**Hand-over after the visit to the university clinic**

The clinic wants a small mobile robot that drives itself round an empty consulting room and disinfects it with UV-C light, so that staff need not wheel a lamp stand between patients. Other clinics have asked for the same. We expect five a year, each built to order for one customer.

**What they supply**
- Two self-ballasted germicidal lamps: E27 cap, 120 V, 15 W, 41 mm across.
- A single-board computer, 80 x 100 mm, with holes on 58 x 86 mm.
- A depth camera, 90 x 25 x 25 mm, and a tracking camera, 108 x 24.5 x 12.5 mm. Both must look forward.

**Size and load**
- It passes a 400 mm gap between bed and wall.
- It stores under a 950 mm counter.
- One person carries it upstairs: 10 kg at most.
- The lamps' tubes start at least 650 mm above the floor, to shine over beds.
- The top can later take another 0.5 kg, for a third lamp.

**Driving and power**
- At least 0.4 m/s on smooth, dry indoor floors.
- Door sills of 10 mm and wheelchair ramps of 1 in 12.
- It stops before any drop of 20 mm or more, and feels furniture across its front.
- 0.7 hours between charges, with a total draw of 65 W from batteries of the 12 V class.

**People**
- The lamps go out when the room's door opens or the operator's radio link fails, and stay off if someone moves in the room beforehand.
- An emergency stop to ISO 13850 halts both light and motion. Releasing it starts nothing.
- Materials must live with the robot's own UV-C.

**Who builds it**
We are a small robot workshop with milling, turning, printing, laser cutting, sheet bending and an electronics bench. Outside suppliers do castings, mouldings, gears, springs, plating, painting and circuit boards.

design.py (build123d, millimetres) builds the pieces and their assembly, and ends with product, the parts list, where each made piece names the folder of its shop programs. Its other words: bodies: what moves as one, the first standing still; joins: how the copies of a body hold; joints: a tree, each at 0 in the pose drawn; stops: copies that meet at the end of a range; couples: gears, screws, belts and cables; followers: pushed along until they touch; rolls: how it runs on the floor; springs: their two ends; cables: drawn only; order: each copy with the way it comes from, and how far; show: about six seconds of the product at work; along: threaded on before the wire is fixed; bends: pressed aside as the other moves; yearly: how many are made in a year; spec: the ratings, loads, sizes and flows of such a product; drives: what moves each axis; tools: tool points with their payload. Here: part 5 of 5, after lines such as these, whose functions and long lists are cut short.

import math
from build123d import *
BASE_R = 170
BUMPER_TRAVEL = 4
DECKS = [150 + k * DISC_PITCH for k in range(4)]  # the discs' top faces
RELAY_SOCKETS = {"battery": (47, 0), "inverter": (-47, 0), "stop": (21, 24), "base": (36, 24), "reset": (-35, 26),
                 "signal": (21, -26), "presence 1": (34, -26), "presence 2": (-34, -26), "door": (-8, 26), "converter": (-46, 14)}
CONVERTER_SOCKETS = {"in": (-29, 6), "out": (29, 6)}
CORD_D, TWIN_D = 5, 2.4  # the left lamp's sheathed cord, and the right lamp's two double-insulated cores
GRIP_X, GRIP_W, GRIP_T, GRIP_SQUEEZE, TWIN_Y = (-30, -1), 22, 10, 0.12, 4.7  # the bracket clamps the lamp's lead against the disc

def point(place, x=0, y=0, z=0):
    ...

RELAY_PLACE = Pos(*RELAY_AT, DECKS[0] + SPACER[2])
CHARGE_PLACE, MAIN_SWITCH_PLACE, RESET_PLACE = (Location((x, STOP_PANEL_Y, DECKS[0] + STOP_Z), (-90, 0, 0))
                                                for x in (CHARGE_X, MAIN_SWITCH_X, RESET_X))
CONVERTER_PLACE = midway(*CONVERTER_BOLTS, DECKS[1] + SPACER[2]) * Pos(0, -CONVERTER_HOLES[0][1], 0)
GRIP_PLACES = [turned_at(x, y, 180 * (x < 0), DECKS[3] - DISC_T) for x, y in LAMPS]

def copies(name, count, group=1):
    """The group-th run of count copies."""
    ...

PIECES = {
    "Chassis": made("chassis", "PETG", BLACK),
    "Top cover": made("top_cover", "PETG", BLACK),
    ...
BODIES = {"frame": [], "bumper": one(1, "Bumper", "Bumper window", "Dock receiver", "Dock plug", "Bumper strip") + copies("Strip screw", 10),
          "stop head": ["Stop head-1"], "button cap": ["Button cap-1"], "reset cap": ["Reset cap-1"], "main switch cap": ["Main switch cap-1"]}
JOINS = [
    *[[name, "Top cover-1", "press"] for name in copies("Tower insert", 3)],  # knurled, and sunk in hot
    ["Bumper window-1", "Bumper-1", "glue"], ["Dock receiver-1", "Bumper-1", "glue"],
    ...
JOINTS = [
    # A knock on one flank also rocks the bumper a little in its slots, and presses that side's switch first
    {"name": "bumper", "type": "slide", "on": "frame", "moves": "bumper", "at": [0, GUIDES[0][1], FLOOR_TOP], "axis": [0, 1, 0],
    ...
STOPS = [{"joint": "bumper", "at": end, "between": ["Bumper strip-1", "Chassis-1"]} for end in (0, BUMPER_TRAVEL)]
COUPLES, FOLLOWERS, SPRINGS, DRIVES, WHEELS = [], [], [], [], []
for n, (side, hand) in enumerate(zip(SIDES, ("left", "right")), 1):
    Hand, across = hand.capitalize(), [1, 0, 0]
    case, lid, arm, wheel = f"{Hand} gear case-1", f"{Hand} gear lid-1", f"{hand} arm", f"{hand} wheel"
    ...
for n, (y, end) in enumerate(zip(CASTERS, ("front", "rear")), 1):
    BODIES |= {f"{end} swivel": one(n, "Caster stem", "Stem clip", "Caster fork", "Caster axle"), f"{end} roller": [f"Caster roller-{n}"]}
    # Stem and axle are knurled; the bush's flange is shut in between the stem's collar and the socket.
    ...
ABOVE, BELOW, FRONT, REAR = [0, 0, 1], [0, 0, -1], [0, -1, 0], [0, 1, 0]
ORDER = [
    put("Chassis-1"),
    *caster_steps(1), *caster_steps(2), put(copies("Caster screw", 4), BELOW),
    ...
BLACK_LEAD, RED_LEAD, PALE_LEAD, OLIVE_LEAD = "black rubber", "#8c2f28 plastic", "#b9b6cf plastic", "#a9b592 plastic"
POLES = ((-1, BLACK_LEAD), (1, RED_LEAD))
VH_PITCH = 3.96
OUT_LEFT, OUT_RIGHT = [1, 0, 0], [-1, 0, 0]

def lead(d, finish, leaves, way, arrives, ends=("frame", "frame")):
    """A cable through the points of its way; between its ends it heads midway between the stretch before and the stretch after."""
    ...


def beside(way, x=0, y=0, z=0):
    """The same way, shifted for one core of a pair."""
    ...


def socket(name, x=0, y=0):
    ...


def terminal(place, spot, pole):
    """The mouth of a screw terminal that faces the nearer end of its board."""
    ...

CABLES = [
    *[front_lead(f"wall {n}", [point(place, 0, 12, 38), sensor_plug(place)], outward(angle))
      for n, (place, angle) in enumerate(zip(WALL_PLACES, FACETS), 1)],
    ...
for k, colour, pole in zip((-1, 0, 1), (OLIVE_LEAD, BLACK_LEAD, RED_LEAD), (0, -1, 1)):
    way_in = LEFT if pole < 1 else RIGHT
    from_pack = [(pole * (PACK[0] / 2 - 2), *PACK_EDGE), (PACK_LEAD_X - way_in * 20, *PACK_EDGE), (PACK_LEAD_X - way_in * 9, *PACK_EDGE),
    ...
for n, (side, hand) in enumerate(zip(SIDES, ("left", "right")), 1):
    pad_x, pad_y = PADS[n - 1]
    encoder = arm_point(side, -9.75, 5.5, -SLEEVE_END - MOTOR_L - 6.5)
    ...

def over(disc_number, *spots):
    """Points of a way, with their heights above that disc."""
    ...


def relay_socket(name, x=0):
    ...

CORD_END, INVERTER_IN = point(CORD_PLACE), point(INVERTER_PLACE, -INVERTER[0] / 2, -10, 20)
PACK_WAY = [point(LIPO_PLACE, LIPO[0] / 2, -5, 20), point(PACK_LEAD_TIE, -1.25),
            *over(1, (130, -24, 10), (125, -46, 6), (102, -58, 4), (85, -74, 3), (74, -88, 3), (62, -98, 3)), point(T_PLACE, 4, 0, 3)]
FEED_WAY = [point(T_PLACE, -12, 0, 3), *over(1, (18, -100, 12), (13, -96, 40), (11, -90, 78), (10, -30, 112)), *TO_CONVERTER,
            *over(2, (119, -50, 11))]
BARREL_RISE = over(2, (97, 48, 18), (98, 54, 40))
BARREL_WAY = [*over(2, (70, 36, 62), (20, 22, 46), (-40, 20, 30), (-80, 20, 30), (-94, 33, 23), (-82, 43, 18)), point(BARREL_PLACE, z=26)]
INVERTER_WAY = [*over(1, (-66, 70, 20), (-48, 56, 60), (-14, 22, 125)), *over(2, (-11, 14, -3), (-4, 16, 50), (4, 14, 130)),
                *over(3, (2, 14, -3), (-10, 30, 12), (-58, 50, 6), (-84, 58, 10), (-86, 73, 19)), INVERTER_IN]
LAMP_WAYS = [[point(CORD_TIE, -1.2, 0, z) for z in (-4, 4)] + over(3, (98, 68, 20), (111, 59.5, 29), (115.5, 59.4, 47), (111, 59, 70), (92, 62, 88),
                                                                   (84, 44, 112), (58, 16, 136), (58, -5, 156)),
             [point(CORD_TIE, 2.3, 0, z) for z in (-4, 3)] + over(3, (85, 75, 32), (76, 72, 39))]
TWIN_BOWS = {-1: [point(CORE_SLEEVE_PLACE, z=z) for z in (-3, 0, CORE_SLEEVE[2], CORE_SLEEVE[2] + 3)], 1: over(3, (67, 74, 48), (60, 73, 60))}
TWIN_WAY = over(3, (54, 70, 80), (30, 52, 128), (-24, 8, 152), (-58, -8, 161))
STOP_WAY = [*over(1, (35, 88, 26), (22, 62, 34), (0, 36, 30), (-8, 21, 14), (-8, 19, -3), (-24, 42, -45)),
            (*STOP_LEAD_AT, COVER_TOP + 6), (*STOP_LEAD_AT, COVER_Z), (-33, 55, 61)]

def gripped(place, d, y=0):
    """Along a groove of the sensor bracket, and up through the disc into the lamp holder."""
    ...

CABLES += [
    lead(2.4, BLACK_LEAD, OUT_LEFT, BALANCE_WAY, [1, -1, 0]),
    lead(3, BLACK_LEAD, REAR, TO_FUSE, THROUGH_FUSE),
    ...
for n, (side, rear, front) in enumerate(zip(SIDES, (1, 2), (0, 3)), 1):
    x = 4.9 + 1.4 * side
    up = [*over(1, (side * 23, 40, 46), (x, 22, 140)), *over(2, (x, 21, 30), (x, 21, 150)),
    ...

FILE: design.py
for (k, colour), five_volts in zip(POLES, (OLIVE_LEAD, BLACK_LEAD)):
    converter_in, converter_out = (terminal(CONVERTER_PLACE, spot, k) for spot in CONVERTER_SOCKETS.values())
    twin = [*beside([CORD_END], y=1.2 * k, z=2.2), *beside(LAMP_WAYS[1], x=0.7 * k, y=k), *TWIN_BOWS[k],
            *beside(TWIN_WAY, x=0.7 * k, y=k), *gripped(GRIP_PLACES[1], TWIN_D, -k * TWIN_Y)]
    to_reset = [point(RESET_PLACE, 2.5 * k, 0, -15), *over(1, (2 * k - 57, 106, 30), (k - 38, 99, 24)), relay_socket("reset", k)]
    CABLES += [
        lead(2.4, colour, OUT_LEFT, beside(PACK_WAY, z=1.25 * (k + 1)), OUT_RIGHT),
        lead(2, colour, OUT_RIGHT, [*beside(FEED_WAY, x=-k, y=0.6 * k), converter_in], REAR),
        lead(2, five_volts, REAR, [converter_out, *beside(BARREL_RISE, x=-7 * k), *beside(BARREL_WAY, z=k)], OUT_LEFT),
        lead(2.6, colour, OUT_RIGHT, [terminal(RELAY_PLACE, RELAY_SOCKETS["inverter"], k), *beside(INVERTER_WAY, y=1.5 * k, z=k)], OUT_LEFT),
        lead(2, RED_LEAD, ABOVE, [relay_socket("base", k * VH_PITCH / 2), *beside(STOP_WAY, x=1.1 * k), socket("stop", k * VH_PITCH / 2)], BELOW),
        lead(1.2, colour, FRONT, to_reset, BELOW),
        lead(TWIN_D, PALE_LEAD, OUT_LEFT, twin, ABOVE),
    ]
product = {
    "name": "UV-C disinfection mobile robot",
    "yearly": 5,
    "pieces": PIECES,
    "bodies": BODIES,
    "joins": JOINS,
    "joints": JOINTS,
    "stops": STOPS,
    "couples": COUPLES,
    "followers": FOLLOWERS,
    "springs": SPRINGS,
    "bends": [[name, "Bumper-1"] for name in copies("Leaf spring", 2)],
    "drives": DRIVES,
    "rolls": {"along": [0, -1, 0], "wheels": WHEELS},
    "tools": [{"on": "Top disc-1", "at": [0, 0, DECKS[3]], "payload_kg": 0.5}],
    "cables": CABLES,
    "order": ORDER,
    "show": [
        {"light": True, "seconds": 0.8},
        {"move": {"roll": 400}, "seconds": 2},
        {"move": {"bumper": BUMPER_TRAVEL}, "seconds": 0.3},
        {"move": {"bumper": 0, "front swivel": 180, "rear swivel": 180}, "seconds": 0.7},
        {"move": {"roll": 0}, "seconds": 2},
        {"light": False, "seconds": 0.4}],
    # Three batteries of 14.4, 12 and 11.1 V share the load; the computer's runs down first, after about two rooms
    "spec": {"size": [2 * BASE_R, None, 860], "grams": 8600, "volts": 12, "watts": 65, "run_hours": 0.7},
}
